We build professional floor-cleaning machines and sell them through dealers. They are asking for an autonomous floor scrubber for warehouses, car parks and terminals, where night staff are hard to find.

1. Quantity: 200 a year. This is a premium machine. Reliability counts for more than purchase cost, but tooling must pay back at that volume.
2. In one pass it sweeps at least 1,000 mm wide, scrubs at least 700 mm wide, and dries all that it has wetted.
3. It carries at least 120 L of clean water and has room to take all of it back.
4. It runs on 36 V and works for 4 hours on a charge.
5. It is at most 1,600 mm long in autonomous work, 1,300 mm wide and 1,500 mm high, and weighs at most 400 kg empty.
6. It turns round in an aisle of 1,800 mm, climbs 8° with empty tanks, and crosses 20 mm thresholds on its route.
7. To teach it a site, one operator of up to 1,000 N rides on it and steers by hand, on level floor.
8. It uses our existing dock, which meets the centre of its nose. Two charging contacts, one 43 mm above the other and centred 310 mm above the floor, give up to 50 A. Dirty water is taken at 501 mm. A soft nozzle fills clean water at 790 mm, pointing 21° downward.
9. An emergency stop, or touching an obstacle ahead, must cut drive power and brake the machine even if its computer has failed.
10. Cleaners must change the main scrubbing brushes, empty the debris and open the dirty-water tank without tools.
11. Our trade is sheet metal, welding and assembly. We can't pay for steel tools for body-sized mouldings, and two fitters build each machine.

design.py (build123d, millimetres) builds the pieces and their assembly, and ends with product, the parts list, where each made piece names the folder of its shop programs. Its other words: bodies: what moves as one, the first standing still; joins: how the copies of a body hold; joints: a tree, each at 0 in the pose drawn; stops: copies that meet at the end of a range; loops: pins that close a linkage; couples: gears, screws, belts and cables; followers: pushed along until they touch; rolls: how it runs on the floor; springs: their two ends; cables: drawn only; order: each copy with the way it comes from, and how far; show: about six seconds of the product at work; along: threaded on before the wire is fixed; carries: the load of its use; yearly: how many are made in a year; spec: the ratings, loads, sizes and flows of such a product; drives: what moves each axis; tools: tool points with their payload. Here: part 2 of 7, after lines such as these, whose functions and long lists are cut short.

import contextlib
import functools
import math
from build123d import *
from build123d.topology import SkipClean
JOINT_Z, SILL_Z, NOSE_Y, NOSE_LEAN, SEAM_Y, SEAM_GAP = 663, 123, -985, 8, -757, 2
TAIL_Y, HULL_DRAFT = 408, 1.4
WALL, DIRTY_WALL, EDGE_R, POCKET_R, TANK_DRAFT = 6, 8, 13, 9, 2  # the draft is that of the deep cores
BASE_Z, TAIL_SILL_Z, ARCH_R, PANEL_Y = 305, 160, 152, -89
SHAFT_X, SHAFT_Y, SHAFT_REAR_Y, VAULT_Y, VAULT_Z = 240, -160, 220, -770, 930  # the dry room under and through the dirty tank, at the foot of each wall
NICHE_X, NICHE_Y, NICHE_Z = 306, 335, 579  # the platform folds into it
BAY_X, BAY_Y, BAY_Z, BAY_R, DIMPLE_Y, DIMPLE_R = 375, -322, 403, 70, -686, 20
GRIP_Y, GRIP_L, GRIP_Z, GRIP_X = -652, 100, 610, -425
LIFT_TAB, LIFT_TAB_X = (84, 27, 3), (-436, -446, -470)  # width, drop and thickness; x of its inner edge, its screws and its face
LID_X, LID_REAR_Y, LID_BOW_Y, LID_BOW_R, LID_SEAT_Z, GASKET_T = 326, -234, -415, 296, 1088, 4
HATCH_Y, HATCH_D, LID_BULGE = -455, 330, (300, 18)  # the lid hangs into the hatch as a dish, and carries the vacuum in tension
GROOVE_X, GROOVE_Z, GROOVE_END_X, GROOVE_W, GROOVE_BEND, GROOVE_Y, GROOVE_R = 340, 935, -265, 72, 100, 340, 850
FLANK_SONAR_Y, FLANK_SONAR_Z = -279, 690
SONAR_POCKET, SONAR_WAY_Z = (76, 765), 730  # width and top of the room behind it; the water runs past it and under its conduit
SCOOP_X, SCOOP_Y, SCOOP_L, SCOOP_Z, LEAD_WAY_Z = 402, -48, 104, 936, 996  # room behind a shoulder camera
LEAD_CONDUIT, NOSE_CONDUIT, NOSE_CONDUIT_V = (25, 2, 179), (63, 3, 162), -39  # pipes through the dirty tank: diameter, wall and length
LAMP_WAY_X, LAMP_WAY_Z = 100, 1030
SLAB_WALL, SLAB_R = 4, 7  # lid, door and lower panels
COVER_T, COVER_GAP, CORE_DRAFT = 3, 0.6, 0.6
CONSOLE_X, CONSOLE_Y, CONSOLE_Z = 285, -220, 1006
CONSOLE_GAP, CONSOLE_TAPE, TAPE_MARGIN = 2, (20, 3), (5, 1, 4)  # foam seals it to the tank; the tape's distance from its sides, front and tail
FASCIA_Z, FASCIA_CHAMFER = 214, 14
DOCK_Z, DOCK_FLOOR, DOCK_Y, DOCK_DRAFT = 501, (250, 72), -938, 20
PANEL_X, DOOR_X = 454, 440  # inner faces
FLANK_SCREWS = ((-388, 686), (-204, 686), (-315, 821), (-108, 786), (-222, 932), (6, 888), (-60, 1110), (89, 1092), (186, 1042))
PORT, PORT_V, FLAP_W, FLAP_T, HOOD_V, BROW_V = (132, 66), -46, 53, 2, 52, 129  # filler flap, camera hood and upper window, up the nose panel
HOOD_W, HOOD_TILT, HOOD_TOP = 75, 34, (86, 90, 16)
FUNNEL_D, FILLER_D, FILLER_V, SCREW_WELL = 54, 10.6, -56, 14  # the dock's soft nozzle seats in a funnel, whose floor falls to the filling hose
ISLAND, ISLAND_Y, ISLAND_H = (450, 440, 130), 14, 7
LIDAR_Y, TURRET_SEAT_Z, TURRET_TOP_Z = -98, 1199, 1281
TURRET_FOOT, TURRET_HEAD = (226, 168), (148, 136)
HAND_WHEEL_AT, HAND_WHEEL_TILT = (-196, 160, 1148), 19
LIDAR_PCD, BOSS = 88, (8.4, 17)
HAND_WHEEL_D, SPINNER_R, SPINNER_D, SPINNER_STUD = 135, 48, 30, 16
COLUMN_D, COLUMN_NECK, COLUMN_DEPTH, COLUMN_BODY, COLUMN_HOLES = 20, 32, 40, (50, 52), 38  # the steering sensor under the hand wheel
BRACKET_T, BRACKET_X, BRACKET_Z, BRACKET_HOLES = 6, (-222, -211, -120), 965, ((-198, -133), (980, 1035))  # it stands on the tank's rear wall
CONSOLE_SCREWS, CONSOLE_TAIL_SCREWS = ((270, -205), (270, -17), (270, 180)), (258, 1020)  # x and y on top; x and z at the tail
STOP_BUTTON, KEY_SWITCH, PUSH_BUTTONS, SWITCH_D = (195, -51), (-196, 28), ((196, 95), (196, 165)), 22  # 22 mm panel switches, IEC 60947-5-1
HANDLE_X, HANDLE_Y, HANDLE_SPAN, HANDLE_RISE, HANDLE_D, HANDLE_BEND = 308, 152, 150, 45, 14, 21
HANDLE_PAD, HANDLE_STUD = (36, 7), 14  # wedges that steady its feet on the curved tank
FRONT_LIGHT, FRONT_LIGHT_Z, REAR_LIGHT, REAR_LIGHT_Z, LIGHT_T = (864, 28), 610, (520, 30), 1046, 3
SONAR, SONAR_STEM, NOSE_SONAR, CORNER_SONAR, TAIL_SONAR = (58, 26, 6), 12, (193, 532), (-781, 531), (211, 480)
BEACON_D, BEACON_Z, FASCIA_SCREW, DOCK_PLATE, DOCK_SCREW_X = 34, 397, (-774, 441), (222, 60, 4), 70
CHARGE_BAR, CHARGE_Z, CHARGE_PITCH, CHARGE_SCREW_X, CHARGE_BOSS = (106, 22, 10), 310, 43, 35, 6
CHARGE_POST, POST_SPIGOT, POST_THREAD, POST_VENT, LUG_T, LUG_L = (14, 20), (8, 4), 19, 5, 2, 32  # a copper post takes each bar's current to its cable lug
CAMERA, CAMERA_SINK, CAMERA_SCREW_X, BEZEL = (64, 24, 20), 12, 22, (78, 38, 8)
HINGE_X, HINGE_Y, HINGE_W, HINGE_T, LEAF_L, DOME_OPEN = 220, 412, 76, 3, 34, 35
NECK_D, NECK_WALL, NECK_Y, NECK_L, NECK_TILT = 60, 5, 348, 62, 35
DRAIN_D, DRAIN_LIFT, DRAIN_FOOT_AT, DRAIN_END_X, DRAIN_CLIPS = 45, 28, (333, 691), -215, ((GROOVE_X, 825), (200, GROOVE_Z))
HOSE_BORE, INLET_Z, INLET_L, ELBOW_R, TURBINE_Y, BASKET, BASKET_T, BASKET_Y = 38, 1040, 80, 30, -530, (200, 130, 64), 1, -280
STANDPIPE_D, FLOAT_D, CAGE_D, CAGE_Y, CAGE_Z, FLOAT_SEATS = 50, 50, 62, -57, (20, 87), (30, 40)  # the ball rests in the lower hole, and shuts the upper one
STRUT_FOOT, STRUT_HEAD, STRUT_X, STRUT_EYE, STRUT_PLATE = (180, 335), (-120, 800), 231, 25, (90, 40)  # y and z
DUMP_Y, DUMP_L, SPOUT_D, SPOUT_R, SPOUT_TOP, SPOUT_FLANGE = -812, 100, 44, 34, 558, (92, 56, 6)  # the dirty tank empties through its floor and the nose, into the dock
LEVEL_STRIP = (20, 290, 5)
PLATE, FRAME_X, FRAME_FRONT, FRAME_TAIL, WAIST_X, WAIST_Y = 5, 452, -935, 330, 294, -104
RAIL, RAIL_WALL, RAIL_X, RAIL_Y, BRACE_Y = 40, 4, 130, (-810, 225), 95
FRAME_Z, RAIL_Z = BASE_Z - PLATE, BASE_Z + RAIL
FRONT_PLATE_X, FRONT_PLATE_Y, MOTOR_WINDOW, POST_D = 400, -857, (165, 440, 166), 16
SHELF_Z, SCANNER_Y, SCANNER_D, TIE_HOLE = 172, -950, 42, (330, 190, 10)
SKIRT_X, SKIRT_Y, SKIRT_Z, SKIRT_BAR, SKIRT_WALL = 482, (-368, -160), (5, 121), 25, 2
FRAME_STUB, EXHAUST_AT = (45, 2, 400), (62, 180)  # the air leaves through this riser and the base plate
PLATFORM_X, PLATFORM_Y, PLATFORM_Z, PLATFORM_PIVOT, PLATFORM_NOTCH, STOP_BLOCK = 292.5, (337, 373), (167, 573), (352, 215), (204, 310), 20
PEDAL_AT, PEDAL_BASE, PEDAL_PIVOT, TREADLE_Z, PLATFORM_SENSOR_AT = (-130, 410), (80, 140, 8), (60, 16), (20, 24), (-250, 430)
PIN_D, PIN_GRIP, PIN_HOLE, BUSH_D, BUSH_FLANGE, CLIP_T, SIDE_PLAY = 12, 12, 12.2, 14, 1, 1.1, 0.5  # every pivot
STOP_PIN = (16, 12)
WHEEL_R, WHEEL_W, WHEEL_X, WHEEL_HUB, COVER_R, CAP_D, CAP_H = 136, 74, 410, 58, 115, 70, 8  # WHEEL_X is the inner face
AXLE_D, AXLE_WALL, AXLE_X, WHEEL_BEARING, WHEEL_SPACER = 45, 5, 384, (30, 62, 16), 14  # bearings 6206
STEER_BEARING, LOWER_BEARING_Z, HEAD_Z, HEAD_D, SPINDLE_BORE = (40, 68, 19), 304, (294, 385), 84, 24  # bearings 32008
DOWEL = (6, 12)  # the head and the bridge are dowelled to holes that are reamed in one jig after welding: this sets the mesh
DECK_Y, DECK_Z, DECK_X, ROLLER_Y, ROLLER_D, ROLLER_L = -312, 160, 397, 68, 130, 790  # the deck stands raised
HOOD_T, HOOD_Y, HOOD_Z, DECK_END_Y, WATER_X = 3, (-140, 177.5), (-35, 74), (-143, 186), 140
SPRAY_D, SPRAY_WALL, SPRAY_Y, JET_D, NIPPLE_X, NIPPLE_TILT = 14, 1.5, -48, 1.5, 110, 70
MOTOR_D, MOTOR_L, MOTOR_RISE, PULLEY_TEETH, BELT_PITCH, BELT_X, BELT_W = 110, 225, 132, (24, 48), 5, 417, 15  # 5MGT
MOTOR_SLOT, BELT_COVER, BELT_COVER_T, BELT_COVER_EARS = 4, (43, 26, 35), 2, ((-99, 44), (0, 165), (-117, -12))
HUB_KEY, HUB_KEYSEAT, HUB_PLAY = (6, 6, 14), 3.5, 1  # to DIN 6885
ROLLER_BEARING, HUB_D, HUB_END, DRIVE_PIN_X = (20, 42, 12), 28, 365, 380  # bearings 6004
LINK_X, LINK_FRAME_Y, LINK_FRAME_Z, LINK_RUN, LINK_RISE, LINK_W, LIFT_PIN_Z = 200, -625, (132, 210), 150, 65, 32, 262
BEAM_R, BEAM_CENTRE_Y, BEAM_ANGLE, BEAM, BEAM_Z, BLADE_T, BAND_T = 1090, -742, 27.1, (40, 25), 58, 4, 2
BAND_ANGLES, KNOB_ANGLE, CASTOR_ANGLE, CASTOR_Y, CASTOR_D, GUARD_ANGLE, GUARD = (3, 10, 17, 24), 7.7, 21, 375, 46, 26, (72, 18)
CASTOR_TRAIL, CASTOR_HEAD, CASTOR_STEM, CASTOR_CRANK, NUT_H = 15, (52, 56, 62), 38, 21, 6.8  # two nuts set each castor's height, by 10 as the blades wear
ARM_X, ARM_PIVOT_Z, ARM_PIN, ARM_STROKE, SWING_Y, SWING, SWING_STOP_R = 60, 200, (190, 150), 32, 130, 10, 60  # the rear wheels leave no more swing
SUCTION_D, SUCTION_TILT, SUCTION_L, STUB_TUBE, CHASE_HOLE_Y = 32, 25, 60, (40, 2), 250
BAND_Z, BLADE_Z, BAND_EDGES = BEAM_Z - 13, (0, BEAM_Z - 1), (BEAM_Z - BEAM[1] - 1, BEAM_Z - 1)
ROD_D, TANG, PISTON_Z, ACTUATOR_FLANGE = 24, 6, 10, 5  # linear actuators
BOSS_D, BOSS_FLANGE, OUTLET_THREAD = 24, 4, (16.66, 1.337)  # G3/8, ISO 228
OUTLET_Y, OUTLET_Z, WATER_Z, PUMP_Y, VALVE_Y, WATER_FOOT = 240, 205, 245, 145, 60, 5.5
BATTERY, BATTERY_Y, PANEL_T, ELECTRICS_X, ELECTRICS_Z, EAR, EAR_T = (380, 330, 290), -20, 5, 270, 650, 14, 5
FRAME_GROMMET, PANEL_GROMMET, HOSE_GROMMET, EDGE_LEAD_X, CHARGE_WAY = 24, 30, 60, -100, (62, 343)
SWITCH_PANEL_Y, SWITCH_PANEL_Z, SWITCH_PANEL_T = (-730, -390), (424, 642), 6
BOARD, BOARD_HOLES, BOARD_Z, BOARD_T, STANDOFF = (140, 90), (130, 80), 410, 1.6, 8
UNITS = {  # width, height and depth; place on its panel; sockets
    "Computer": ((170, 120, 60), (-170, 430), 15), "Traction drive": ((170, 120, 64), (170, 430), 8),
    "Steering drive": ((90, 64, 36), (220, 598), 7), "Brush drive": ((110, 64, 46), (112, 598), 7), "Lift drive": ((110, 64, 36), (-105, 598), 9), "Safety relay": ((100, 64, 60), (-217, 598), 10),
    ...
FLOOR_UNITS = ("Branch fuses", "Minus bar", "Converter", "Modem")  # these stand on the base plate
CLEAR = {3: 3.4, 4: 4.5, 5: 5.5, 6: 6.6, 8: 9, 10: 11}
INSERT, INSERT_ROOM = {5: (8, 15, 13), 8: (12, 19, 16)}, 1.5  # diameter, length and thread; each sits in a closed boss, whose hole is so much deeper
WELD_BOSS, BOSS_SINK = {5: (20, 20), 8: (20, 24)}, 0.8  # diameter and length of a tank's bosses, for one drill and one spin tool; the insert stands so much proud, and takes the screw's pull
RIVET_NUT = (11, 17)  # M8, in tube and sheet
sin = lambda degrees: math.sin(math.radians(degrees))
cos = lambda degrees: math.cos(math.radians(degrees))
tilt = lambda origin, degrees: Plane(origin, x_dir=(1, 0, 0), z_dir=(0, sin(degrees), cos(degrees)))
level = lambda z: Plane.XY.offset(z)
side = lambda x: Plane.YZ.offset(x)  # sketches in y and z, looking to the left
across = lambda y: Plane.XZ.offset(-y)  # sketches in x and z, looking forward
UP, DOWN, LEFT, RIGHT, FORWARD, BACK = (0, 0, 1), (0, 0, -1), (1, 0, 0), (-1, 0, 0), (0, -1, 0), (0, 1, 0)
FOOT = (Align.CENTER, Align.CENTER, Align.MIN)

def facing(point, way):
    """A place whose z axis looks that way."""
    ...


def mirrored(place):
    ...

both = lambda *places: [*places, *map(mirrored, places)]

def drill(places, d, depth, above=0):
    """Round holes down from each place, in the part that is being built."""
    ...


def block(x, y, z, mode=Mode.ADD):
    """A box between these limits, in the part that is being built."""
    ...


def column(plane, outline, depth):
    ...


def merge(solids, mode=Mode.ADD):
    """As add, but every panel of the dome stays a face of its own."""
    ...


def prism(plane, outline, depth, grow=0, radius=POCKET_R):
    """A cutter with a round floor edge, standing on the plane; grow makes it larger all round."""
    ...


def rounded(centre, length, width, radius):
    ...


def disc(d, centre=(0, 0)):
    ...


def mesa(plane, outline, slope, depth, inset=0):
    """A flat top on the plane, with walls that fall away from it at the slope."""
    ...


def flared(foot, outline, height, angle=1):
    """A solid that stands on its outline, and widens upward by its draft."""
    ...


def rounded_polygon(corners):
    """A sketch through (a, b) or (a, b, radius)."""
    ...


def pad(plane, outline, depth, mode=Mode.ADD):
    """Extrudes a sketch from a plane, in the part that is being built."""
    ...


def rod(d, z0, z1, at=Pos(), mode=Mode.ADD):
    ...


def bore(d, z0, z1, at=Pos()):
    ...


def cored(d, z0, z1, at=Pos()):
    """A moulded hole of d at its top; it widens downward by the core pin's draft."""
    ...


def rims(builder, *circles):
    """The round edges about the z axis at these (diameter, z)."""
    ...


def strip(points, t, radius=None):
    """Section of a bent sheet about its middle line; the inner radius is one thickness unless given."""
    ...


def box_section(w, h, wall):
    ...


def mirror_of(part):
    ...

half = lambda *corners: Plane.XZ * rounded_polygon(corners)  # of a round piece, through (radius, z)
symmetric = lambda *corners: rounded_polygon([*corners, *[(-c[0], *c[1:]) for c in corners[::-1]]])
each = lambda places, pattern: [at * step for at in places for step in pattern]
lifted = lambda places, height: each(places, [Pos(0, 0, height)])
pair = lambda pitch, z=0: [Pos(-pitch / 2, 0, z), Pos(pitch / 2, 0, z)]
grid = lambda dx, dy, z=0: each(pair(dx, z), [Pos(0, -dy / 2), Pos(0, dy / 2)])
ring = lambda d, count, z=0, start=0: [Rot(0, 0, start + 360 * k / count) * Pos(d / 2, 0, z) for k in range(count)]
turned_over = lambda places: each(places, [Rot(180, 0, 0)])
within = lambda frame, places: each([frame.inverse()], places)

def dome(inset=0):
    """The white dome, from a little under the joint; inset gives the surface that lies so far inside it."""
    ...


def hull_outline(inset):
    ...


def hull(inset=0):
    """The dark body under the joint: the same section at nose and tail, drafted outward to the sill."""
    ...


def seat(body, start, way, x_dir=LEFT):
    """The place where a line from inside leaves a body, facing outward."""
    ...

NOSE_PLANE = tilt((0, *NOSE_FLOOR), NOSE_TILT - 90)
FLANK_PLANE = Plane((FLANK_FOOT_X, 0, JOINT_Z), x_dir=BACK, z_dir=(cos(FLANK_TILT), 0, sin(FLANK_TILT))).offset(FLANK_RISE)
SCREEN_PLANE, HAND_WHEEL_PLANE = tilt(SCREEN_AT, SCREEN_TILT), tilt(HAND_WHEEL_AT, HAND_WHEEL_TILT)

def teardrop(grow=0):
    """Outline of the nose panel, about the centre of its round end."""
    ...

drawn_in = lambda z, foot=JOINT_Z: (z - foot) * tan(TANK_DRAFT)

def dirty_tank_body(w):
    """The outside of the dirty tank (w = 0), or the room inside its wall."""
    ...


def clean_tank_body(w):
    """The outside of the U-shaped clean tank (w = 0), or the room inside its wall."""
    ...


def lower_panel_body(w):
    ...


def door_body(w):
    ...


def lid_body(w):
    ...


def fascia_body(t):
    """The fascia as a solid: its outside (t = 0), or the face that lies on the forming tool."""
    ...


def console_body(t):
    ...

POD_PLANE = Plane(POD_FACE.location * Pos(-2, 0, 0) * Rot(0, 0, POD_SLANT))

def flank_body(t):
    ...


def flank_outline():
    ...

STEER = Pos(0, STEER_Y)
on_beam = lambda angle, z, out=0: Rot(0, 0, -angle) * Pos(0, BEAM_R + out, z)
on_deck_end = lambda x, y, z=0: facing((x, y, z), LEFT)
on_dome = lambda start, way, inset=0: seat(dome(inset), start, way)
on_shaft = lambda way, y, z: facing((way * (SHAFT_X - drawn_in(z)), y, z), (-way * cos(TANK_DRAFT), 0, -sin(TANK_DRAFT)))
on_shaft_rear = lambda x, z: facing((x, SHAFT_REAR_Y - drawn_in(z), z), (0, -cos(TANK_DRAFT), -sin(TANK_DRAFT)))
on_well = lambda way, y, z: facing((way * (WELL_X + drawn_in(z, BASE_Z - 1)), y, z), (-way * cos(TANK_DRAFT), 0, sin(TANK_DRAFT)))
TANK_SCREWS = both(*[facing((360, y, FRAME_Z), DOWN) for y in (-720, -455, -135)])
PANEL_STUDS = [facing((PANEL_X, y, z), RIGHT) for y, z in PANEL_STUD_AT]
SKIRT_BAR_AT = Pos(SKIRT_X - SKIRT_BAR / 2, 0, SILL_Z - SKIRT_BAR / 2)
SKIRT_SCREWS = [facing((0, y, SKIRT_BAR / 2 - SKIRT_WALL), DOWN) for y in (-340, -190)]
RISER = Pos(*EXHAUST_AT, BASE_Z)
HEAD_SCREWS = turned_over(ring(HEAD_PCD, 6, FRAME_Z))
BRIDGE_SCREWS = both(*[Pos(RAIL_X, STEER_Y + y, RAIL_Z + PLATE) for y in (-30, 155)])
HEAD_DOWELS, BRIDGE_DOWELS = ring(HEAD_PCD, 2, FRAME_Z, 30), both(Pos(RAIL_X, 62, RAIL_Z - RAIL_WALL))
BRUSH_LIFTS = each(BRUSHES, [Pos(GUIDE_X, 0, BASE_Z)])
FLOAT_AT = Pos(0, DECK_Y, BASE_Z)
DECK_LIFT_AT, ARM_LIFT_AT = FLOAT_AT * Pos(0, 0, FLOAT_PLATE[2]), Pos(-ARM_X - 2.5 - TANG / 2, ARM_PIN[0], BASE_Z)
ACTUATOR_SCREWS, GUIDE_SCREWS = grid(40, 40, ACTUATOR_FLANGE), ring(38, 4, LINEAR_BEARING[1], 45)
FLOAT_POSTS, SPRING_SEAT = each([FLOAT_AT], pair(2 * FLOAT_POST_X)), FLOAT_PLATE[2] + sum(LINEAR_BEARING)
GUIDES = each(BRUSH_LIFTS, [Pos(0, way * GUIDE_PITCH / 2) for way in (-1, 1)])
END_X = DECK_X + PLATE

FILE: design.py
BELT_COVER_AT, BELT_COVER_SCREWS = on_deck_end(END_X, 0), [Pos(*ear, BELT_COVER_T) for ear in BELT_COVER_EARS]
HUB_KEY_AT = Plane((ROLLER_BEARING[0] / 2 - HUB_KEYSEAT, 0, BELT_X + BELT_W / 2 - 0.5 - END_X), x_dir=UP, z_dir=LEFT).location
SPRAY_AT = Pos(0, SPRAY_Y, HOOD_Z[1] + SPRAY_D / 2)
SPRAY_JETS, NIPPLE = [facing((98 * (k - 3.5), 0, -SPRAY_D / 2), DOWN) for k in range(8)], tilt((NIPPLE_X, 0, 0), NIPPLE_TILT).location
LINK_L = math.hypot(LINK_RUN, LINK_RISE)
LINK_PINS = both(*[facing((LINK_X, LINK_FRAME_Y, z), LEFT) for z in LINK_FRAME_Z])  # on the outer face of each lug
DECK_PINS = each([Pos(0, LINK_RUN, LINK_RISE)], LINK_PINS)

# Squeegee and platform
ARM_PINS = both(facing((ARM_X + BUSH_FLANGE, 0, ARM_PIVOT_Z), RIGHT))
WEB_Z = BEAM_Z + PLATE + BUSH_FLANGE
SWING_PIN, SWING_STOP = facing((0, SWING_Y, WEB_Z), DOWN), Pos(0, SWING_Y + SWING_STOP_R, WEB_Z - STOP_PIN[1])
BEAM_KNOBS, GUARDS = both(on_beam(KNOB_ANGLE, BEAM_Z + PLATE)), both(on_beam(GUARD_ANGLE, BEAM_Z))
CASTOR_ARMS = both(Pos(on_beam(CASTOR_ANGLE, BEAM_Z).position))
CASTOR_REACH = CASTOR_Y - CASTOR_TRAIL - BEAM_CENTRE_Y - BEAM_R * cos(CASTOR_ANGLE)
CASTOR_ARM_SCREWS = [Pos(0, y, PLATE) for y in (-8, 8)]
BAND_OUT = BEAM[0] / 2 + BLADE_T + BAND_T
BAND_SCREWS = {way: both(*[on_beam(angle, BAND_Z, way * BAND_OUT) * Rot(-90 * way, 0, 0) for angle in BAND_ANGLES]) for way in (1, -1)}
BEAM_ENDS = both(on_beam(BEAM_ANGLE, BAND_Z) * facing((0, 0, 0), LEFT))
STUB = tilt((0, BEAM_CENTRE_Y + BEAM_R, BEAM_Z + PLATE), -SUCTION_TILT).location
PLATFORM_PINS = both(facing((PLATFORM_X + BUSH_FLANGE, *PLATFORM_PIVOT), RIGHT))
TAIL_SONARS = both(facing((TAIL_SONAR[0], NICHE_Y, TAIL_SONAR[1]), BACK))
PLATFORM_CATCH, PLATFORM_SENSOR = facing((130, NICHE_Y, 500), BACK), facing((PLATFORM_SENSOR_AT[0], NICHE_Y, PLATFORM_SENSOR_AT[1]), BACK)
PEDAL, PEDAL_SCREWS = facing((PEDAL_AT[0], PLATFORM_Y[1] - PLATE, PEDAL_AT[1]), FORWARD), pair(PEDAL_BASE[0] + 16, PEDAL_BASE[2])

# Water
STRAINER, PUMP, VALVE = [facing((WATER_X, y, FRAME_Z), DOWN) for y in (OUTLET_Y, PUMP_Y, VALVE_Y)]
WATER_SCREWS = [Pos(-40, y, WATER_FOOT) for y in (-13, 13)]
TANK_OUTLETS, TANK_INLET = both(facing((NICHE_X, OUTLET_Y, OUTLET_Z), RIGHT)), on_well(1, 172, 630)
DUMP, CLEAN_LEVEL, DIRTY_LEVEL = facing((0, DUMP_Y, JOINT_Z + 0.2), DOWN), on_well(-1, -480, 485), on_shaft(-1, 180, 875)
DOCK, SPOUT = facing((0, DOCK_Y, DOCK_Z), FORWARD), facing((0, FRAME_FRONT + PANEL_T, DOCK_Z), BACK)
SPOUT_SCREWS = each([SPOUT], pair(SPOUT_FLANGE[0] - 20, SPOUT_FLANGE[2]))
LEVEL_SCREWS = [Pos(0, way * (LEVEL_STRIP[1] / 2 - 8), LEVEL_STRIP[2]) for way in (-1, 1)]
NECK = tilt((0, NECK_Y, JOINT_Z), NECK_TILT).location
TURBINE, INLET = facing((0, TURBINE_Y, VAULT_Z), DOWN), facing((0, SHAFT_Y + drawn_in(INLET_Z, VAULT_Z), INLET_Z), (0, cos(TANK_DRAFT), -sin(TANK_DRAFT)))
FLOAT_VALVE = Pos(0, TURBINE_Y, VAULT_Z + DIRTY_WALL)

FLOAT_LOW, FLOAT_HIGH = [z + way * math.sqrt(FLOAT_D ** 2 - d ** 2) / 2 for z, d, way in zip(CAGE_Z, FLOAT_SEATS, (1, -1))]
TURBINE_SCREWS = ring(166, 3, 4, 30)
in_groove = lambda x, z: Pos(0, GROOVE_Y - GROOVE_R) * Rot(0, 0, -math.degrees(math.asin(x / GROOVE_R))) * facing((0, GROOVE_R, z), BACK)
DRAIN_FOOT = in_groove(*DRAIN_FOOT_AT)
HOSE_CLIPS = [in_groove(*DRAIN_CLIPS[0]), in_groove(*DRAIN_CLIPS[1]) * Rot(0, 0, 90)]

# Hinges and gas springs
LOWER_LEAF, UPPER_LEAF = seat(hull(), (HINGE_X, 0, JOINT_Z - 34), BACK), on_dome((HINGE_X, 0, JOINT_Z + 34), BACK)
LEAF_SCREWS = pair(26, HINGE_T)
STRUT_RUN = Vector(0, STRUT_HEAD[0] - STRUT_FOOT[0], STRUT_HEAD[1] - STRUT_FOOT[1])
HINGE = Vector(0, HINGE_Y, JOINT_Z)
STRUT_STROKE = (HINGE + (Vector(0, *STRUT_HEAD) - HINGE).rotate(Axis.X, -DOME_OPEN) - Vector(0, *STRUT_FOOT)).length - STRUT_RUN.length
STRUT_PLATE_T, STRUT_PLATE_SCREWS = SHAFT_X - drawn_in(STRUT_HEAD[1]) - STRUT_X, pair(64)
LIFT_TAB_SCREWS = [facing((LIFT_TAB_X[1], GRIP_Y + way * 26, JOINT_Z + 0.2 - LIFT_TAB[2]), DOWN) for way in (-1, 1)]
STRUTS = both(facing((STRUT_X - STRUT_EYE / 2, *STRUT_FOOT), tuple(STRUT_RUN.normalized())))
STRUT_FEET, STRUT_HEADS = [both(facing((STRUT_X, *point), RIGHT)) for point in (STRUT_FOOT, STRUT_HEAD)]

# Covers
PROUD = CONSOLE_GAP + COVER_T
FLANK = FLANK_PLANE.location
on_flank = lambda y, z: seat(flank_body(0), (200, y, z), LEFT, BACK)
FLANK_SCREWS_AT, FLANK_SONAR_AT = [on_flank(*point) for point in FLANK_SCREWS], on_flank(FLANK_SONAR_Y, FLANK_SONAR_Z)
POD = POD_PLANE.location * Pos(0, 0, -COVER_T) * Rot(0, 0, 90)
CONSOLE_SCREWS_AT = [*both(*[on_dome((x, y, 800), UP, -PROUD) for x, y in CONSOLE_SCREWS], on_dome((CONSOLE_TAIL_SCREWS[0], 0, CONSOLE_TAIL_SCREWS[1]), BACK, -PROUD)), on_dome((0, 0, CONSOLE_TAIL_SCREWS[1]), BACK, -PROUD)]
SWITCHES = [on_dome((x, y, 800), UP, -PROUD - ISLAND_H) for x, y in (STOP_BUTTON, KEY_SWITCH, *PUSH_BUTTONS)]
TURRET = Pos(0, LIDAR_Y, TURRET_SEAT_Z)
TURRET_BOSSES = ring(LIDAR_PCD, 3, 0, 30)
TURRET_SCREWS = turned_over(lifted(TURRET_BOSSES, -COVER_T))
LIDAR_SCREWS = turned_over(ring(LIDAR_PCD, 3, TURRET_TOP_Z - TURRET_SEAT_Z - COVER_T, 90))
SCREEN_SCREWS, ENCODER_SCREWS = turned_over(grid(220, 120, -COVER_T)), grid(COLUMN_HOLES, COLUMN_HOLES, -COLUMN_DEPTH)
BRACKET_SCREWS = [on_shaft_rear(x, z) * Pos(0, 0, BRACKET_T) for x in BRACKET_HOLES[0] for z in BRACKET_HOLES[1]]
HAND_WHEEL_SET_SCREW = facing((-COLUMN_D / 2 - 9, 0, 13), RIGHT)
HANDLE = on_dome((HANDLE_X, HANDLE_Y, 800), UP) * Rot(0, 0, 90)
HANDLE_FEET = [Plane(on_dome(foot.position, Plane(HANDLE).z_dir).position, x_dir=Plane(HANDLE).x_dir, z_dir=Plane(HANDLE).z_dir).offset(HANDLE_PAD[1]).location for foot in each([HANDLE], pair(HANDLE_SPAN, -80))]
NOSE, FILLER, SPINNER = NOSE_PLANE.location, Pos(0, FILLER_V), Rot(0, 0, -100) * Pos(SPINNER_R, 0, 43)
LEAD_CONDUITS = both(facing((SCOOP_X + 2, SCOOP_Y, LEAD_WAY_Z), LEFT), facing((SCOOP_X + 2, FLANK_SONAR_Y, SONAR_WAY_Z), LEFT))
NOSE_CONDUIT_AT = NOSE * Pos(0, NOSE_CONDUIT_V)
NOSE_SCREWS = each([Pos(0, PORT_V)], pair(92, COVER_T))
HOOD = Pos(0, HOOD_V, HOOD_W) * Rot(HOOD_TILT, 0, 0)
NOSE_CAMERAS = [HOOD * Pos(0, 0, -COVER_T), seat(NOSE.inverse() * dome(4.4), (0, BROW_V, 0), UP)]
CAMERA_SCREWS = turned_over(pair(2 * CAMERA_SCREW_X, -CAMERA_SINK - CAMERA[2] - COVER_T))
on_nose = lambda x, z: seat(hull(), (x, -600, z), FORWARD)
on_corner = lambda y, z: seat(hull(), (0, y, z), LEFT, UP)
FRONT_SONARS, BEACON = both(on_nose(*NOSE_SONAR), on_corner(*CORNER_SONAR)), on_nose(0, BEACON_Z)
FASCIA_SCREWS, DOCK_SCREWS = both(on_corner(*FASCIA_SCREW)), each([SPOUT], pair(2 * DOCK_SCREW_X))
POSTS = [Plane((*tuple(at.position)[:2], BASE_Z), x_dir=(*tuple(Plane(at).z_dir)[:2], 0), z_dir=UP).location for at in lifted(FASCIA_SCREWS, -COVER_T - POST_D / 2 - 0.3)]
CHARGE = on_nose(0, CHARGE_Z)
CHARGE_BARS = [Pos(0, way * CHARGE_PITCH / 2, 2) for way in (1, -1)]
CHARGE_SCREWS = turned_over(pair(2 * CHARGE_SCREW_X, -CHARGE_BOSS))
CHARGE_LUGS = [CHARGE * at * Pos(0, 0, -CHARGE_POST[1]) * Rot(180, 0, turn) for at, turn in zip(CHARGE_BARS, (0, 180))]
FRONT_LIGHT_LEAD, REAR_LIGHT_LEAD = on_nose(-330, FRONT_LIGHT_Z), on_dome((LAMP_WAY_X, 0, REAR_LIGHT_Z), BACK, -PROUD)

# Electrics
BATTERY_SCREWS = each([Pos(0, BATTERY_Y, RAIL_Z)], grid(2 * RAIL_X, BATTERY[1] + 34, 5))
ELECTRICS_SCREWS = [Pos(x, FRAME_FRONT + 28, BASE_Z + PANEL_T) for x in (-230, -70, 70, 230)]
on_electrics = lambda x, z: facing((x, FRAME_FRONT + PANEL_T, z), BACK)
on_switch_panel = lambda y, z: facing((BAY_X + SWITCH_PANEL_T, y, z), LEFT)
UNIT_AT = {name: (on_electrics if sockets else on_switch_panel)(*at) for name, (_, at, sockets) in UNITS.items()}
UNIT_AT |= {name: Pos(*UNITS[name][1], BASE_Z) for name in FLOOR_UNITS} | {"Sensor hub": on_shaft(-1, 20, 900)}
unit_screws = lambda name: [Pos(0, way * (UNITS[name][0][1] + EAR) / 2, EAR_T) for way in (-1, 1)]
unit_holes = lambda names: [at for name in names for at in each([UNIT_AT[name]], unit_screws(name))]
unit_sockets = lambda name: [Pos(UNITS[name][0][0] * ((k + 0.5) / UNITS[name][2] - 0.5), 0, UNITS[name][0][2]) for k in range(UNITS[name][2])]
BOARD_AT = on_electrics(0, BOARD_Z)
SWITCH_PANEL_SCREWS = [on_switch_panel(y, z) for y in (SWITCH_PANEL_Y[0] + 14, SWITCH_PANEL_Y[1] - 14) for z in (SWITCH_PANEL_Z[0] + 14, SWITCH_PANEL_Z[1] - 14)]
DOOR_CATCHES = [on_switch_panel(-712, 554), on_switch_panel(-408, 554)]
DOOR_STRIKES = [facing((DOOR_X, at.position.Y, at.position.Z), RIGHT) for at in DOOR_CATCHES]

# Inserts, by the piece that they sit in and their thread
PANEL_INSERTS = [*PANEL_STUDS, *lifted(each([SKIRT_BAR_AT], SKIRT_SCREWS), -SKIRT_WALL)]
INSERTS = {
    "Dirty tank": {5: [*lifted([*both(*FLANK_SCREWS_AT), *CONSOLE_SCREWS_AT], -COVER_T), *lifted(each([NOSE], NOSE_SCREWS), -COVER_T), *HOSE_CLIPS, *lifted(each([TURBINE], TURBINE_SCREWS), -4),
                       *lifted(each([UNIT_AT["Sensor hub"]], unit_screws("Sensor hub")), -EAR_T), *lifted(each(STRUT_HEADS, STRUT_PLATE_SCREWS), -STRUT_PLATE_T - 0.15),
                       *lifted(each([DIRTY_LEVEL], LEVEL_SCREWS), -LEVEL_STRIP[2]), *lifted(BRACKET_SCREWS, -BRACKET_T), *lifted(LIFT_TAB_SCREWS, -LIFT_TAB[2])],
                   8: [*lifted(each(both(UPPER_LEAF), LEAF_SCREWS), -HINGE_T), *lifted(HANDLE_FEET, -HANDLE_PAD[1]), *lifted(STRUT_HEADS, -STRUT_PLATE_T - 0.22)]},
    "Clean tank": {5: [*lifted(SWITCH_PANEL_SCREWS, -SWITCH_PANEL_T), *TAIL_SONARS, PLATFORM_CATCH, PLATFORM_SENSOR, *lifted(each([CLEAN_LEVEL], LEVEL_SCREWS), -LEVEL_STRIP[2])],
                   8: [*lifted(TANK_SCREWS, -PLATE), *lifted(each(both(LOWER_LEAF), LEAF_SCREWS), -HINGE_T)]},
    "Left lower panel": {5: PANEL_INSERTS}, "Right lower panel": {5: [mirrored(at) for at in PANEL_INSERTS]}, "Door": {5: DOOR_STRIKES}}
TANKS = ("Dirty tank", "Clean tank")  # their bosses are spin welded in, for a tank's wall doesn't form evenly over small core pins

# Grommets, where cables pass through steel
BASE_GROMMETS = [Pos(-60, -874, BASE_Z), *both(Pos(240, -735, BASE_Z), Pos(215, 204, BASE_Z))]
SHELF_GROMMET, CHASE_GROMMET = Pos(EDGE_LEAD_X, SCANNER_Y, SHELF_Z), Pos(0, CHASE_HOLE_Y, BASE_Z)
PANEL_GROMMETS = both(on_electrics(*NOSE_SONAR), on_electrics(*CHARGE_WAY))


# ======== Tanks and covers
# Holes through one wall, as (places, diameter), by piece
WALL_HOLES = {
    "Dirty tank": [([INLET, DRAIN_FOOT, DUMP], HOSE_BORE), ([TURBINE], STANDPIPE_D)],
    "Clean tank": [([*TANK_OUTLETS, TANK_INLET], BOSS_D), ([Pos(0, NECK_Y, JOINT_Z)], 44)],
    "Lid": [([facing((0, LID_REAR_Y - 25, LID_SEAT_Z + GASKET_T), DOWN)], 5)],  # vent
    "Fascia": [([*FRONT_SONARS, BEACON], SWITCH_D + 0.5), ([*FASCIA_SCREWS, *each([DOCK], pair(2 * DOCK_SCREW_X))], CLEAR[5]), ([FRONT_LIGHT_LEAD], 10), ([DOCK], SPOUT_D + 1),
               (each([CHARGE * Pos(0, 0, -2)], each(CHARGE_BARS, pair(2 * CHARGE_SCREW_X))), 14), (each([CHARGE * Pos(0, 0, -2)], CHARGE_BARS), CHARGE_POST[0] + 1)],
    "Console": [(CONSOLE_SCREWS_AT, CLEAR[5]), (SWITCHES, SWITCH_D + 0.5), ([TURRET, SCREEN_PLANE.location], 32), ([HAND_WHEEL_PLANE.location], COLUMN_NECK + 4), ([REAR_LIGHT_LEAD], 10),
                ([*each([TURRET], TURRET_BOSSES), *each([SCREEN_PLANE.location], grid(220, 120))], CLEAR[4])],
    "Left flank": [(within(FLANK, FLANK_SCREWS_AT), CLEAR[5]), (within(FLANK, [FLANK_SONAR_AT]), SWITCH_D + 0.5)]}
for tank in TANKS:
    WALL_HOLES[tank] += [(places, WELD_BOSS[size][0]) for size, places in INSERTS[tank].items()]
CONDUITS = [*[(at, LEAD_CONDUIT) for at in LEAD_CONDUITS], (NOSE_CONDUIT_AT, NOSE_CONDUIT)]
hole_depth = lambda d: 12 + d / 5


def core_pins(name, w=0):
    """A panel's mould has pins, which leave a blind hole for each insert; the wall closes over them, w further out."""
    d, length, _ = INSERT[5]
    return [prism(Plane(at).offset(-length - INSERT_ROOM), disc(d), length + INSERT_ROOM + 2, w, 1) for at in INSERTS[name][5]]


def bossed_panel(name, body):
    """A hollow panel, with a closed boss for each insert."""
    with BuildPart() as room:
        merge(body(SLAB_WALL))
        merge(core_pins(name, SLAB_WALL), Mode.SUBTRACT)
    with BuildPart() as shell:
        merge(body(0))
        merge([room.part, *core_pins(name)], Mode.SUBTRACT)
    return shell.part


def hollowed(name, body, wall):
    with BuildPart() as shell:
        merge(body(0))
        merge(body(wall), Mode.SUBTRACT)
        if name in WALL_HOLES:
            merge([column(Plane(at * Rot(0, 0, 30)).offset(-hole_depth(d)), disc(d), hole_depth(d) + 2 + d / 10) for places, d in WALL_HOLES[name] for at in places], Mode.SUBTRACT)
    return shell.part


def make_dirty_tank():
    with BuildPart() as tank:
        merge(hollowed("Dirty tank", dirty_tank_body, DIRTY_WALL))
        merge(column(level(LID_SEAT_Z - DIRTY_WALL - 2), disc(HATCH_D, (0, HATCH_Y)), DIRTY_WALL + 3), Mode.SUBTRACT)
        merge([column(Plane(at).offset(-length), disc(d), length + 1) for at, (d, _, length) in CONDUITS], Mode.SUBTRACT)
    return tank.part


def make_clean_tank():
    return hollowed("Clean tank", clean_tank_body, WALL)


def make_lid():
    return hollowed("Lid", lid_body, SLAB_WALL)


def make_door():
    return bossed_panel("Door", door_body)


def make_left_lower_panel():
    return bossed_panel("Left lower panel", lower_panel_body)


def make_right_lower_panel():
    return mirror_of(make_left_lower_panel())


def make_fascia():
    with BuildPart() as fascia:
        add(hollowed("Fascia", fascia_body, COVER_T))
        block((-600, 600), (-1100, SEAM_Y - SEAM_GAP / 2), (FASCIA_Z, JOINT_Z - 1), Mode.INTERSECT)
    return fascia.part


def make_console():
    with BuildPart() as console:
        merge(hollowed("Console", console_body, COVER_T))
        merge(column(level(CONSOLE_Z), symmetric((CONSOLE_X, CONSOLE_Y), (CONSOLE_X, TAIL_Y)), 300), Mode.INTERSECT)
    return console.part


def make_console_seal():
    """Foam tape on the tank, which the console squeezes by a third; the inserts stand through it as spacers."""
    (width, t), (flank, front, tail) = CONSOLE_TAPE, TAPE_MARGIN
    x, y, z = CONSOLE_X - flank, CONSOLE_Y + front, CONSOLE_Z + tail
    with BuildPart() as tape:
        merge(dome(-t))
        merge(column(level(z), symmetric((x, y), (x, TAIL_Y)), 300), Mode.INTERSECT)
        merge([dome(), column(level(z + width - 2), symmetric((x - width, y + width), (x - width, TAIL_Y)), 300)], Mode.SUBTRACT)
        merge([column(Plane(at).offset(-10), disc(INSERT[5][0] + 1), 10) for at in CONSOLE_SCREWS_AT], Mode.SUBTRACT)
    return tape.part


def window(at):
    """A camera's window, as seen along the draw of the cover that it is cut in."""
    corners = [corner.position for corner in each([at], grid(BEZEL[0] - 8, BEZEL[1] - 8))]
    return rounded_polygon([(corners[k].X, corners[k].Y, BEZEL[2] - 3) for k in (0, 1, 3, 2)])


def make_left_flank():
    with BuildPart() as flank:
        merge(hollowed("Left flank", lambda t: FLANK.inverse() * flank_body(t), COVER_T))
        merge(column(Plane.XY, flank_outline(), 300), Mode.INTERSECT)
        merge([column(Plane.XY, window(FLANK.inverse() * POD), 300), column(level(-20), symmetric((500, -50), (500, 0.5)), 300), column(level(-20), symmetric((500, -50), (500, 600)), 20)], Mode.SUBTRACT)
    return flank.part


def make_right_flank():
    return mirror_of(make_left_flank())


def bezel_room(t):
    """The camera's socket and its flared mouth, or the surface that lies so far outside them."""
    length, width, depth = CAMERA
    socket = rounded((0, 0), length + 0.4 + 2 * t, width + 0.4 + 2 * t, 4 + t)
    with BuildPart() as room:
        add(flared((0, 0, -CAMERA_SINK - depth - t), socket, depth + t + 4))
        add(flared((0, 0, -CAMERA_SINK), socket, CAMERA_SINK + 1, 12))
    return room.part


def make_camera_bezel():
    floor = -CAMERA_SINK - CAMERA[2]
    with BuildPart() as bezel:
        add(bezel_room(COVER_T))
        split(bisect_by=level(0), keep=Keep.BOTTOM)
        pad(level(-2), rounded((0, 0), *BEZEL), 2)
        add(bezel_room(0), mode=Mode.SUBTRACT)
        drill(CAMERA_SCREWS, CLEAR[3], COVER_T)
        bore(14, floor - COVER_T, floor)  # for the plug
    return bezel.part


def nose_body(t):
    """What lies under the nose panel's face (t = 0) or back; two screw wells stand on the floor of the tank's pocket."""
    with BuildPart() as funnel:
        loft([level(COVER_T) * disc(FILLER_D + 2.2 * t, (0, FILLER_V)), level(FLAP_W + 1) * disc(FUNNEL_D + 2.2 * t, (0, PORT_V))], ruled=True)
    with BuildPart() as hood:
        add(mesa(level(HOOD_W + 20), rounded((0, HOOD_V - 21), *HOOD_TOP), 60, 60, t))
        split(bisect_by=Plane(HOOD).offset(-t), keep=Keep.BOTTOM)
        fillet(hood.faces().filter_by(Plane(HOOD))[0].edges().sort_by(Axis.Z)[1:], 8 - t)
    with BuildPart() as nose:
        add(NOSE.inverse() * dome(t))
        block((-130, 130), (-130, 190), (-40, 100), Mode.INTERSECT)
        add(hood.part)
        add([funnel.part, flared((0, PORT_V, FLAP_W - t), rounded((0, 0), PORT[0] + 0.6 + 2 * t, PORT[1] + 0.6 + 2 * t, PORT[1]), 20),
             *[flared(at.position, disc(SCREW_WELL + 2 * t), FLAP_W) for at in lifted(NOSE_SCREWS, -t)]], mode=Mode.SUBTRACT)
    return nose.part


def make_nose_panel():
    with BuildPart() as brow_seat:
        pad(Plane(NOSE_CAMERAS[1]), rounded((0, 0), BEZEL[0] + 2, BEZEL[1] + 2, BEZEL[2] + 1), 2)
    with BuildPart() as panel:
        add(nose_body(0))
        add(nose_body(COVER_T), mode=Mode.SUBTRACT)
        pad(level(-1), teardrop(), 110, Mode.INTERSECT)
        add([brow_seat.part, flared((FILLER * Pos(0, 0, -24)).position, disc(FILLER_D + 5), 24 + COVER_T)])
        for at in NOSE_CAMERAS:
            pad(level(30), window(at), 80, Mode.SUBTRACT)
        cored(FILLER_D, -24, COVER_T, FILLER)
        drill(NOSE_SCREWS, CLEAR[5], COVER_T)
    return panel.part


def make_filler_flap():
    """The dock's nozzle pushes through the cross slit."""
    with BuildPart() as flap:
        with BuildSketch():
            SlotOverall(*PORT)
            Rectangle(104, 2, mode=Mode.SUBTRACT)
            Rectangle(2, 40, mode=Mode.SUBTRACT)
        extrude(amount=FLAP_T)
    return flap.part


def turret_body(t):
    """What lies under the turret's face (t = 0) or back; three wells under the lidar reach down to the screw bosses."""
    height = TURRET_TOP_Z - TURRET_SEAT_Z
    with BuildPart() as cone:
        loft([level(z) * rounded((0, 0), a - 2.2 * t, b - 2 * t, b) for z, (a, b) in ((0, TURRET_FOOT), (height, TURRET_HEAD))], ruled=True)
        block((-200, 200), (-200, 200), (0, height - t), Mode.INTERSECT)
        fillet(cone.faces().sort_by(Axis.Z)[-1].edges(), 5 - t)
        add([flared((at * Pos(0, 0, BOSS[1] + COVER_T - t)).position, disc(10 + 2 * t), height) for at in TURRET_BOSSES], mode=Mode.SUBTRACT)
    return cone.part


def make_turret():
    with BuildPart() as turret:
        add(turret_body(0))
        add(turret_body(COVER_T), mode=Mode.SUBTRACT)
        add([flared(at.position, disc(BOSS[0]), BOSS[1]) for at in TURRET_BOSSES])
        for at in TURRET_BOSSES:
            cored(3.2, 0, BOSS[1] - 1, at)
        drill(LIDAR_SCREWS, CLEAR[5], COVER_T)
        bore(32, 0, TURRET_TOP_Z - TURRET_SEAT_Z)
    return turret.part

def make_charge_block():
    """Its back follows the fascia; four bosses reach through it, for the screws that hold the bars."""
    with BuildPart() as base:
        pad(level(-3), rounded((0, 0), CHARGE_BAR[0] + 6, CHARGE_PITCH + CHARGE_BAR[1] + 8, 5), 8)
        add(CHARGE.inverse() * hull(), mode=Mode.SUBTRACT)
        for at in each(CHARGE_BARS, CHARGE_SCREWS):
            rod(13.8, -CHARGE_BOSS, 0, at)
        for at in CHARGE_BARS:
            pad(Plane(at), rounded((0, 0), CHARGE_BAR[0] + 0.8, CHARGE_BAR[1] + 0.8, 0.5), 4, Mode.SUBTRACT)
        drill(each(CHARGE_BARS, CHARGE_SCREWS), CLEAR[4], CHARGE_BOSS + 1)
        drill(CHARGE_BARS, CHARGE_POST[0] + 1, 6)
    return base.part


def make_charge_bar():
    length, width, t = CHARGE_BAR
    with BuildPart() as bar:
        Box(length, width, t, align=FOOT)
        drill(lifted(CHARGE_SCREWS, -CHARGE_BOSS), 4, 7)
        d, depth = POST_SPIGOT
        revolve(half((0, 0), (d / 2, 0), (d / 2, depth), (0, depth + 0.3 * d)), Axis.Z, mode=Mode.SUBTRACT)
    return bar.part


def make_charge_post():
    """Silver brazed into its bar; the lug is screwed down on its end, copper on copper."""
    (d, length), (spigot_d, depth) = CHARGE_POST, POST_SPIGOT
    with BuildPart() as post:
        rod(d, -length, 0)
        rod(spigot_d - 0.06, 0, depth - 0.5)
        chamfer(rims(post, (d, -length), (spigot_d - 0.06, depth - 0.5)), 0.5)
        bore(6, -length, POST_THREAD - length)
        bore(POST_VENT, -length, depth)  # lets the air out of the joint
    return post.part


def make_dock_plate():
    with BuildPart() as plate:
        pad(Plane.XY, rounded((0, 0), *DOCK_PLATE[:2], DOCK_PLATE[1]), DOCK_PLATE[2])
        bore(SPOUT_D + 0.6, 0, DOCK_PLATE[2])
        drill(pair(2 * DOCK_SCREW_X, DOCK_PLATE[2]), 5, DOCK_PLATE[2])
    return plate.part


def make_dock_flap():
    """Bonded along its top edge only: the dirty water pushes it open, into the dock's cup."""
    with BuildPart() as flap:
        pad(Plane.XY, rounded((0, 0), *DOCK_PLATE[:2], DOCK_PLATE[1]), FLAP_T)
    return flap.part


def make_dump_spout():
    """An elbow from under the dump valve, through the electrics panel and the fascia to the dock plate."""
    length, width, t = SPOUT_FLANGE
    with BuildPart() as spout:
        with BuildLine(side(0)) as path:
            FilletPolyline((DOCK_Y - DOCK_PLATE[2] + 0.3, DOCK_Z), (DUMP_Y, DOCK_Z), (DUMP_Y, SPOUT_TOP), radius=SPOUT_R)
        top = level(SPOUT_TOP)
        sweep(top * disc(SPOUT_D, (0, DUMP_Y)), path.line)
        pad(Plane(SPOUT), rounded((0, 0), length, width, 14), t)
        sweep(top * disc(HOSE_BORE, (0, DUMP_Y)), path.line, mode=Mode.SUBTRACT)
        drill(SPOUT_SCREWS, CLEAR[5], t)
    return spout.part


def make_lift_tab():
    """The dirty tank is lifted by it."""
    (width, drop, t), (inner, _, face) = LIFT_TAB, LIFT_TAB_X
    top = JOINT_Z + 0.2
    with BuildPart() as tab:
        pad(across(GRIP_Y + width / 2), strip([(inner, top - t / 2), (face + t / 2, top - t / 2), (face + t / 2, top - drop)], t), width)
        pad(side(face - 1), rounded((GRIP_Y, top), width, 2 * drop, 8), inner - face + 2, Mode.INTERSECT)
        drill(LIFT_TAB_SCREWS, CLEAR[5], t)
    return tab.part


def hinge_leaf(at, width, reach):
    """A channel whose back lies on the tank and whose ears stand square to the hinge pin."""
    back = Plane(at)
    frame = Plane(at.position, x_dir=LEFT, z_dir=-back.y_dir)
    slope = lambda x: x * back.x_dir.dot(frame.y_dir) / back.x_dir.X + HINGE_T / 2 / back.x_dir.X
    ear, pin = width / 2 - HINGE_T / 2, (HINGE_Y, JOINT_Z)
    rim = lambda along, out: (lambda p: (p.Y, p.Z))(frame.from_local_coords((0, out, along)))
    with BuildPart() as leaf:
        pad(frame.offset(-LEAF_L / 2), strip([(-ear, 20), (-ear, slope(-ear)), (ear, slope(ear)), (ear, 20)], HINGE_T), LEAF_L)
        with BuildSketch() as cheek:
            Polygon(rim(reach * LEAF_L / 2, 15), rim(-reach * LEAF_L / 2, 15), rim(-reach * LEAF_L / 2, 34), (pin[0] + 13, pin[1]), (pin[0] - 13, pin[1]), align=None)
            add(disc(26, pin))
        for x in (HINGE_X - width / 2, HINGE_X + width / 2 - HINGE_T):
            pad(side(x), cheek.sketch, HINGE_T)
        drill([facing((HINGE_X + 50, *pin), LEFT)], PIN_HOLE, 100)
        drill(each([at], LEAF_SCREWS), CLEAR[8], HINGE_T)
    return leaf.part


def make_left_lower_leaf():
    return hinge_leaf(LOWER_LEAF, HINGE_W, 1)


def make_left_upper_leaf():
    return hinge_leaf(UPPER_LEAF, HINGE_W - 2 * HINGE_T - 1, -1)


def make_right_lower_leaf():
    return mirror_of(make_left_lower_leaf())


def make_right_upper_leaf():
    return mirror_of(make_left_upper_leaf())


def make_strut_plate():
    """Spreads the gas spring's push over three inserts; its back leans with the tank's wall."""
    length, width = STRUT_PLATE
    with BuildPart() as plate:
        block((-length / 2, length / 2), (-width / 2, width / 2), (-2 * STRUT_PLATE_T, 0))
        split(bisect_by=tilt((0, 0, -STRUT_PLATE_T), TANK_DRAFT))
        drill([Pos()], 8.2, 2 * STRUT_PLATE_T)
        drill(STRUT_PLATE_SCREWS, CLEAR[5], 2 * STRUT_PLATE_T)
    return plate.part


HANDLE_SEAT, HANDLE_SET_SCREW = 5.3, facing((0, 12, 12), BACK)
HANDLE_HOLES = each(pair(HANDLE_SPAN, -HANDLE_SEAT), [HANDLE_SET_SCREW])  # the set screws of its feet enter these


def make_handle():
    with BuildPart() as handle:
        with BuildLine(Plane.XZ) as path:
            FilletPolyline((-HANDLE_SPAN / 2, 0), (-HANDLE_SPAN / 2, HANDLE_RISE), (HANDLE_SPAN / 2, HANDLE_RISE), (HANDLE_SPAN / 2, 0), radius=HANDLE_BEND)
        sweep(disc(HANDLE_D, (-HANDLE_SPAN / 2, 0)), path.line)
        drill(HANDLE_HOLES, CLEAR[5], 24)
    return handle.part


def make_handle_pad(foot):
    with BuildPart() as wedge:
        rod(HANDLE_PAD[0], -30, 0, foot)
        merge(dome(), Mode.SUBTRACT)
        bore(INSERT[8][0] + 0.6, -30, 0, foot)
        bore(WELD_BOSS[8][0] + 0.6, -30, -HANDLE_PAD[1], foot)
    return wedge.part


def make_front_handle_pad():
    return make_handle_pad(HANDLE_FEET[0])


def make_rear_handle_pad():
    return make_handle_pad(HANDLE_FEET[1])


def make_handle_foot():
    """Its spigot reaches through the pad and is screwed down on the insert's face, so that tightening doesn't pull on the plastic."""
    face = -HANDLE_PAD[1]
    with BuildPart() as foot:
        rod(24, 0, 18)
        rod(INSERT[8][0], face, 0)
        rod(6, face - 2, face)  # thread relief
        rod(8, face - HANDLE_STUD, face - 2)
        bore(HANDLE_D + 0.4, 5, 18)
        chamfer(rims(foot, (24, 18), (8, face - HANDLE_STUD)), 1)
        drill([HANDLE_SET_SCREW], 5, 8, above=1)
    return foot.part


def make_hand_wheel():
    r = HAND_WHEEL_D / 2
    with BuildPart() as wheel:
        revolve(half((COLUMN_D / 2, 6), (21, 6), (21, 18), (r - 8, 27), (r, 34), (r, 40), (r - 3, 43), (r - 30, 43), (r - 38, 35), (COLUMN_D / 2, 35)), Axis.Z)
        drill([SPINNER], 8, 22)
        drill([HAND_WHEEL_SET_SCREW], 5, 11, above=3)
    return wheel.part


def make_spinner():
    with BuildPart() as spinner:
        with Locations((0, 0, 24)):
            Sphere(SPINNER_D / 2)
        rod(16, 0, 20)
        rod(6, -2, 0)  # thread relief
        rod(8, -SPINNER_STUD, -2)
        chamfer(rims(spinner, (8, -SPINNER_STUD)), 1)
    return spinner.part


def make_wheel_bracket():
    """Carries the steering sensor, and with it a rider who is thrown against the hand wheel."""
    (outer, neck, inner), t = BRACKET_X, BRACKET_T
    leg, shelf = Plane(on_shaft_rear(0, BRACKET_Z)).offset(t / 2), HAND_WHEEL_PLANE.offset(-COLUMN_DEPTH - t / 2)
    knee, tip = shelf.intersect(Axis(leg.origin, leg.y_dir)), shelf.from_local_coords((0, -COLUMN_BODY[0] / 2 - 5))
    with BuildPart() as bracket:
        pad(side(outer), strip([(p.Y, p.Z) for p in (leg.origin, knee, tip)], t), inner - outer)
        pad(shelf.offset(t), rounded((neck - HAND_WHEEL_AT[0] - 20, COLUMN_BODY[0] / 2 + 102), 40, 200, 3), -200, Mode.SUBTRACT)  # clears the shaft's corner
        drill([HAND_WHEEL_PLANE.location * Pos(0, 0, -COLUMN_DEPTH)], COLUMN_NECK + 0.4, t)
        drill(each([HAND_WHEEL_PLANE.location], ENCODER_SCREWS), CLEAR[5], t)
        drill(BRACKET_SCREWS, CLEAR[5], t)
    return bracket.part


# ======== Plumbing that is welded into the tanks, of the tanks' own polythene
def spigot(inside):
    with BuildPart() as tail:
        rod(HOSE_BORE, -inside, 28)
        rod(HOSE_BORE + 7, 1, 5)
        bore(HOSE_BORE - 7, -inside, 28)
        chamfer(rims(tail, (HOSE_BORE, 28), (HOSE_BORE, -inside)), 1)
    return tail.part


def make_drain_spigot():
    return spigot(DIRTY_WALL)


def make_inlet_pipe():
    return spigot(INLET_L)


def make_conduit(d, wall, length):
    with BuildPart() as pipe:
        rod(d, -length, 0)
        bore(d - 2 * wall, -length, 0)
    return pipe.part


def make_lead_conduit():
    return make_conduit(*LEAD_CONDUIT)


def make_nose_conduit():
    return make_conduit(*NOSE_CONDUIT)


def make_filler_neck():
    with BuildPart() as neck:
        rod(NECK_D, -40, NECK_L)
        bore(NECK_D - 2 * NECK_WALL, -40, NECK_L)
        split(bisect_by=Plane(NECK.inverse() * Pos(0, 0, JOINT_Z)))
    return neck.part


def make_basket():
    """Catches the debris under the inlet's elbow."""
    (length, width, height), t = BASKET, BASKET_T
    with BuildPart() as basket:
        for plane, span, run in ((across(0), length, width), (side(0), width, length)):
            edge = span / 2 - t / 2
            pad(plane.offset(3 - run / 2), strip([(-edge, height), (-edge, t / 2), (edge, t / 2), (edge, height)], t), run - 6)
        with Locations(*[facing((way * length / 2, 0, 30), LEFT) for way in (1, -1)]), GridLocations(10, 0, 11, 1):
            Box(3, 36, 4, mode=Mode.SUBTRACT)
    return basket.part


# ======== The frame: one MIG weldment, powder coated
def make_base_plate():
    with BuildPart() as plate:
        pad(level(FRAME_Z), hull_outline(-2), PLATE)
        block((-600, 600), (FRAME_FRONT, SEAM_Y - 2), (FRAME_Z, BASE_Z), Mode.INTERSECT)
        pad(level(FRAME_Z), symmetric((FRAME_X, SEAM_Y - 2), (FRAME_X, WAIST_Y, 10), (WAIST_X, WAIST_Y, 10), (WAIST_X, FRAME_TAIL)), PLATE)
        inner, outer, length = MOTOR_WINDOW
        for way in (1, -1):
            pad(level(FRAME_Z), rounded((way * (inner + outer) / 2, DECK_Y + 4), outer - inner, length, 12), PLATE, Mode.SUBTRACT)
        drill([CHASE_GROMMET], HOSE_GROMMET, PLATE)  # for the suction hose
        drill([RISER], FRAME_STUB[0] - 2 * FRAME_STUB[1], PLATE)
        drill(BASE_GROMMETS, FRAME_GROMMET, PLATE)
        actuators = [*BRUSH_LIFTS, ARM_LIFT_AT]
        drill([STEER * Pos(0, 0, BASE_Z)], HEAD_D + 0.4, PLATE)
        drill([*actuators, FLOAT_AT], ROD_D + 11, PLATE)
        drill(FLOAT_POSTS, CLEAR[8], PLATE)
        drill(GUIDES, 28.5, PLATE)
        drill(turned_over(each([STEER], HEAD_DOWELS)), DOWEL[0], PLATE)
        drill([*TANK_SCREWS, *each([STEER], HEAD_SCREWS)], CLEAR[8], PLATE)
        drill([*ELECTRICS_SCREWS, *unit_holes(FLOOR_UNITS), *each(actuators, ACTUATOR_SCREWS)], 5, 20)
        drill([*each(GUIDES, GUIDE_SCREWS), *each([STRAINER, PUMP, VALVE], WATER_SCREWS)], 4, 20)
    return plate.part


def make_rail():
    with BuildPart() as rail:
        pad(across(RAIL_Y[1]), box_section(RAIL, RAIL, RAIL_WALL), RAIL_Y[1] - RAIL_Y[0])
        drill([Pos(0, at.position.Y, RAIL / 2) for at in BRIDGE_SCREWS + BATTERY_SCREWS if at.position.X > 0], RIVET_NUT[0], RAIL_WALL)
        drill([Pos(0, (STEER * BRIDGE_DOWELS[0]).position.Y, RAIL / 2)], DOWEL[0], RAIL_WALL)
    return rail.part


def make_cross_tube():
    with BuildPart() as tube:
        pad(side(-WAIST_X), box_section(RAIL, RAIL, RAIL_WALL), 2 * WAIST_X)
    return tube.part


def make_head_brace():
    """Two of them carry the front wheel's load from the steering head to the rails."""
    with BuildPart() as tube:
        pad(side(RAIL / 2 - RAIL_X), box_section(RAIL, RAIL, RAIL_WALL), 2 * RAIL_X - RAIL)
    return tube.part


def make_frame_stub():
    d, wall, length = FRAME_STUB
    with BuildPart() as stub:
        rod(d, 0, length)
        bore(d - 2 * wall, 0, length)
    return stub.part


def side_plate(outline, holes=(), t=PLATE):
    """A plate drawn in y and z, from x = 0 to t; holes are (y, z, diameter)."""
    with BuildPart() as plate:
        pad(side(0), outline, t)
        for y, z, d in holes:
            drill([facing((t, y, z), LEFT)], d, t)
    return plate.part


def make_rear_hanger():
    y, z = PLATFORM_PIVOT
    outline = rounded_polygon([(-40, BASE_Z - 2), (FRAME_TAIL - 14, BASE_Z - 2), (y + 20, z + 25, 20), (y + 20, z - 22, 20), (OUTLET_Y, 168, 40), (60, 150, 40), (36, 96, 20), (-40, 96, 20)])
    return side_plate(outline, [(0, WHEEL_R, AXLE_D + 0.4), (y, z, PIN_HOLE), (OUTLET_Y, OUTLET_Z, 38), (130, 232, 70)])
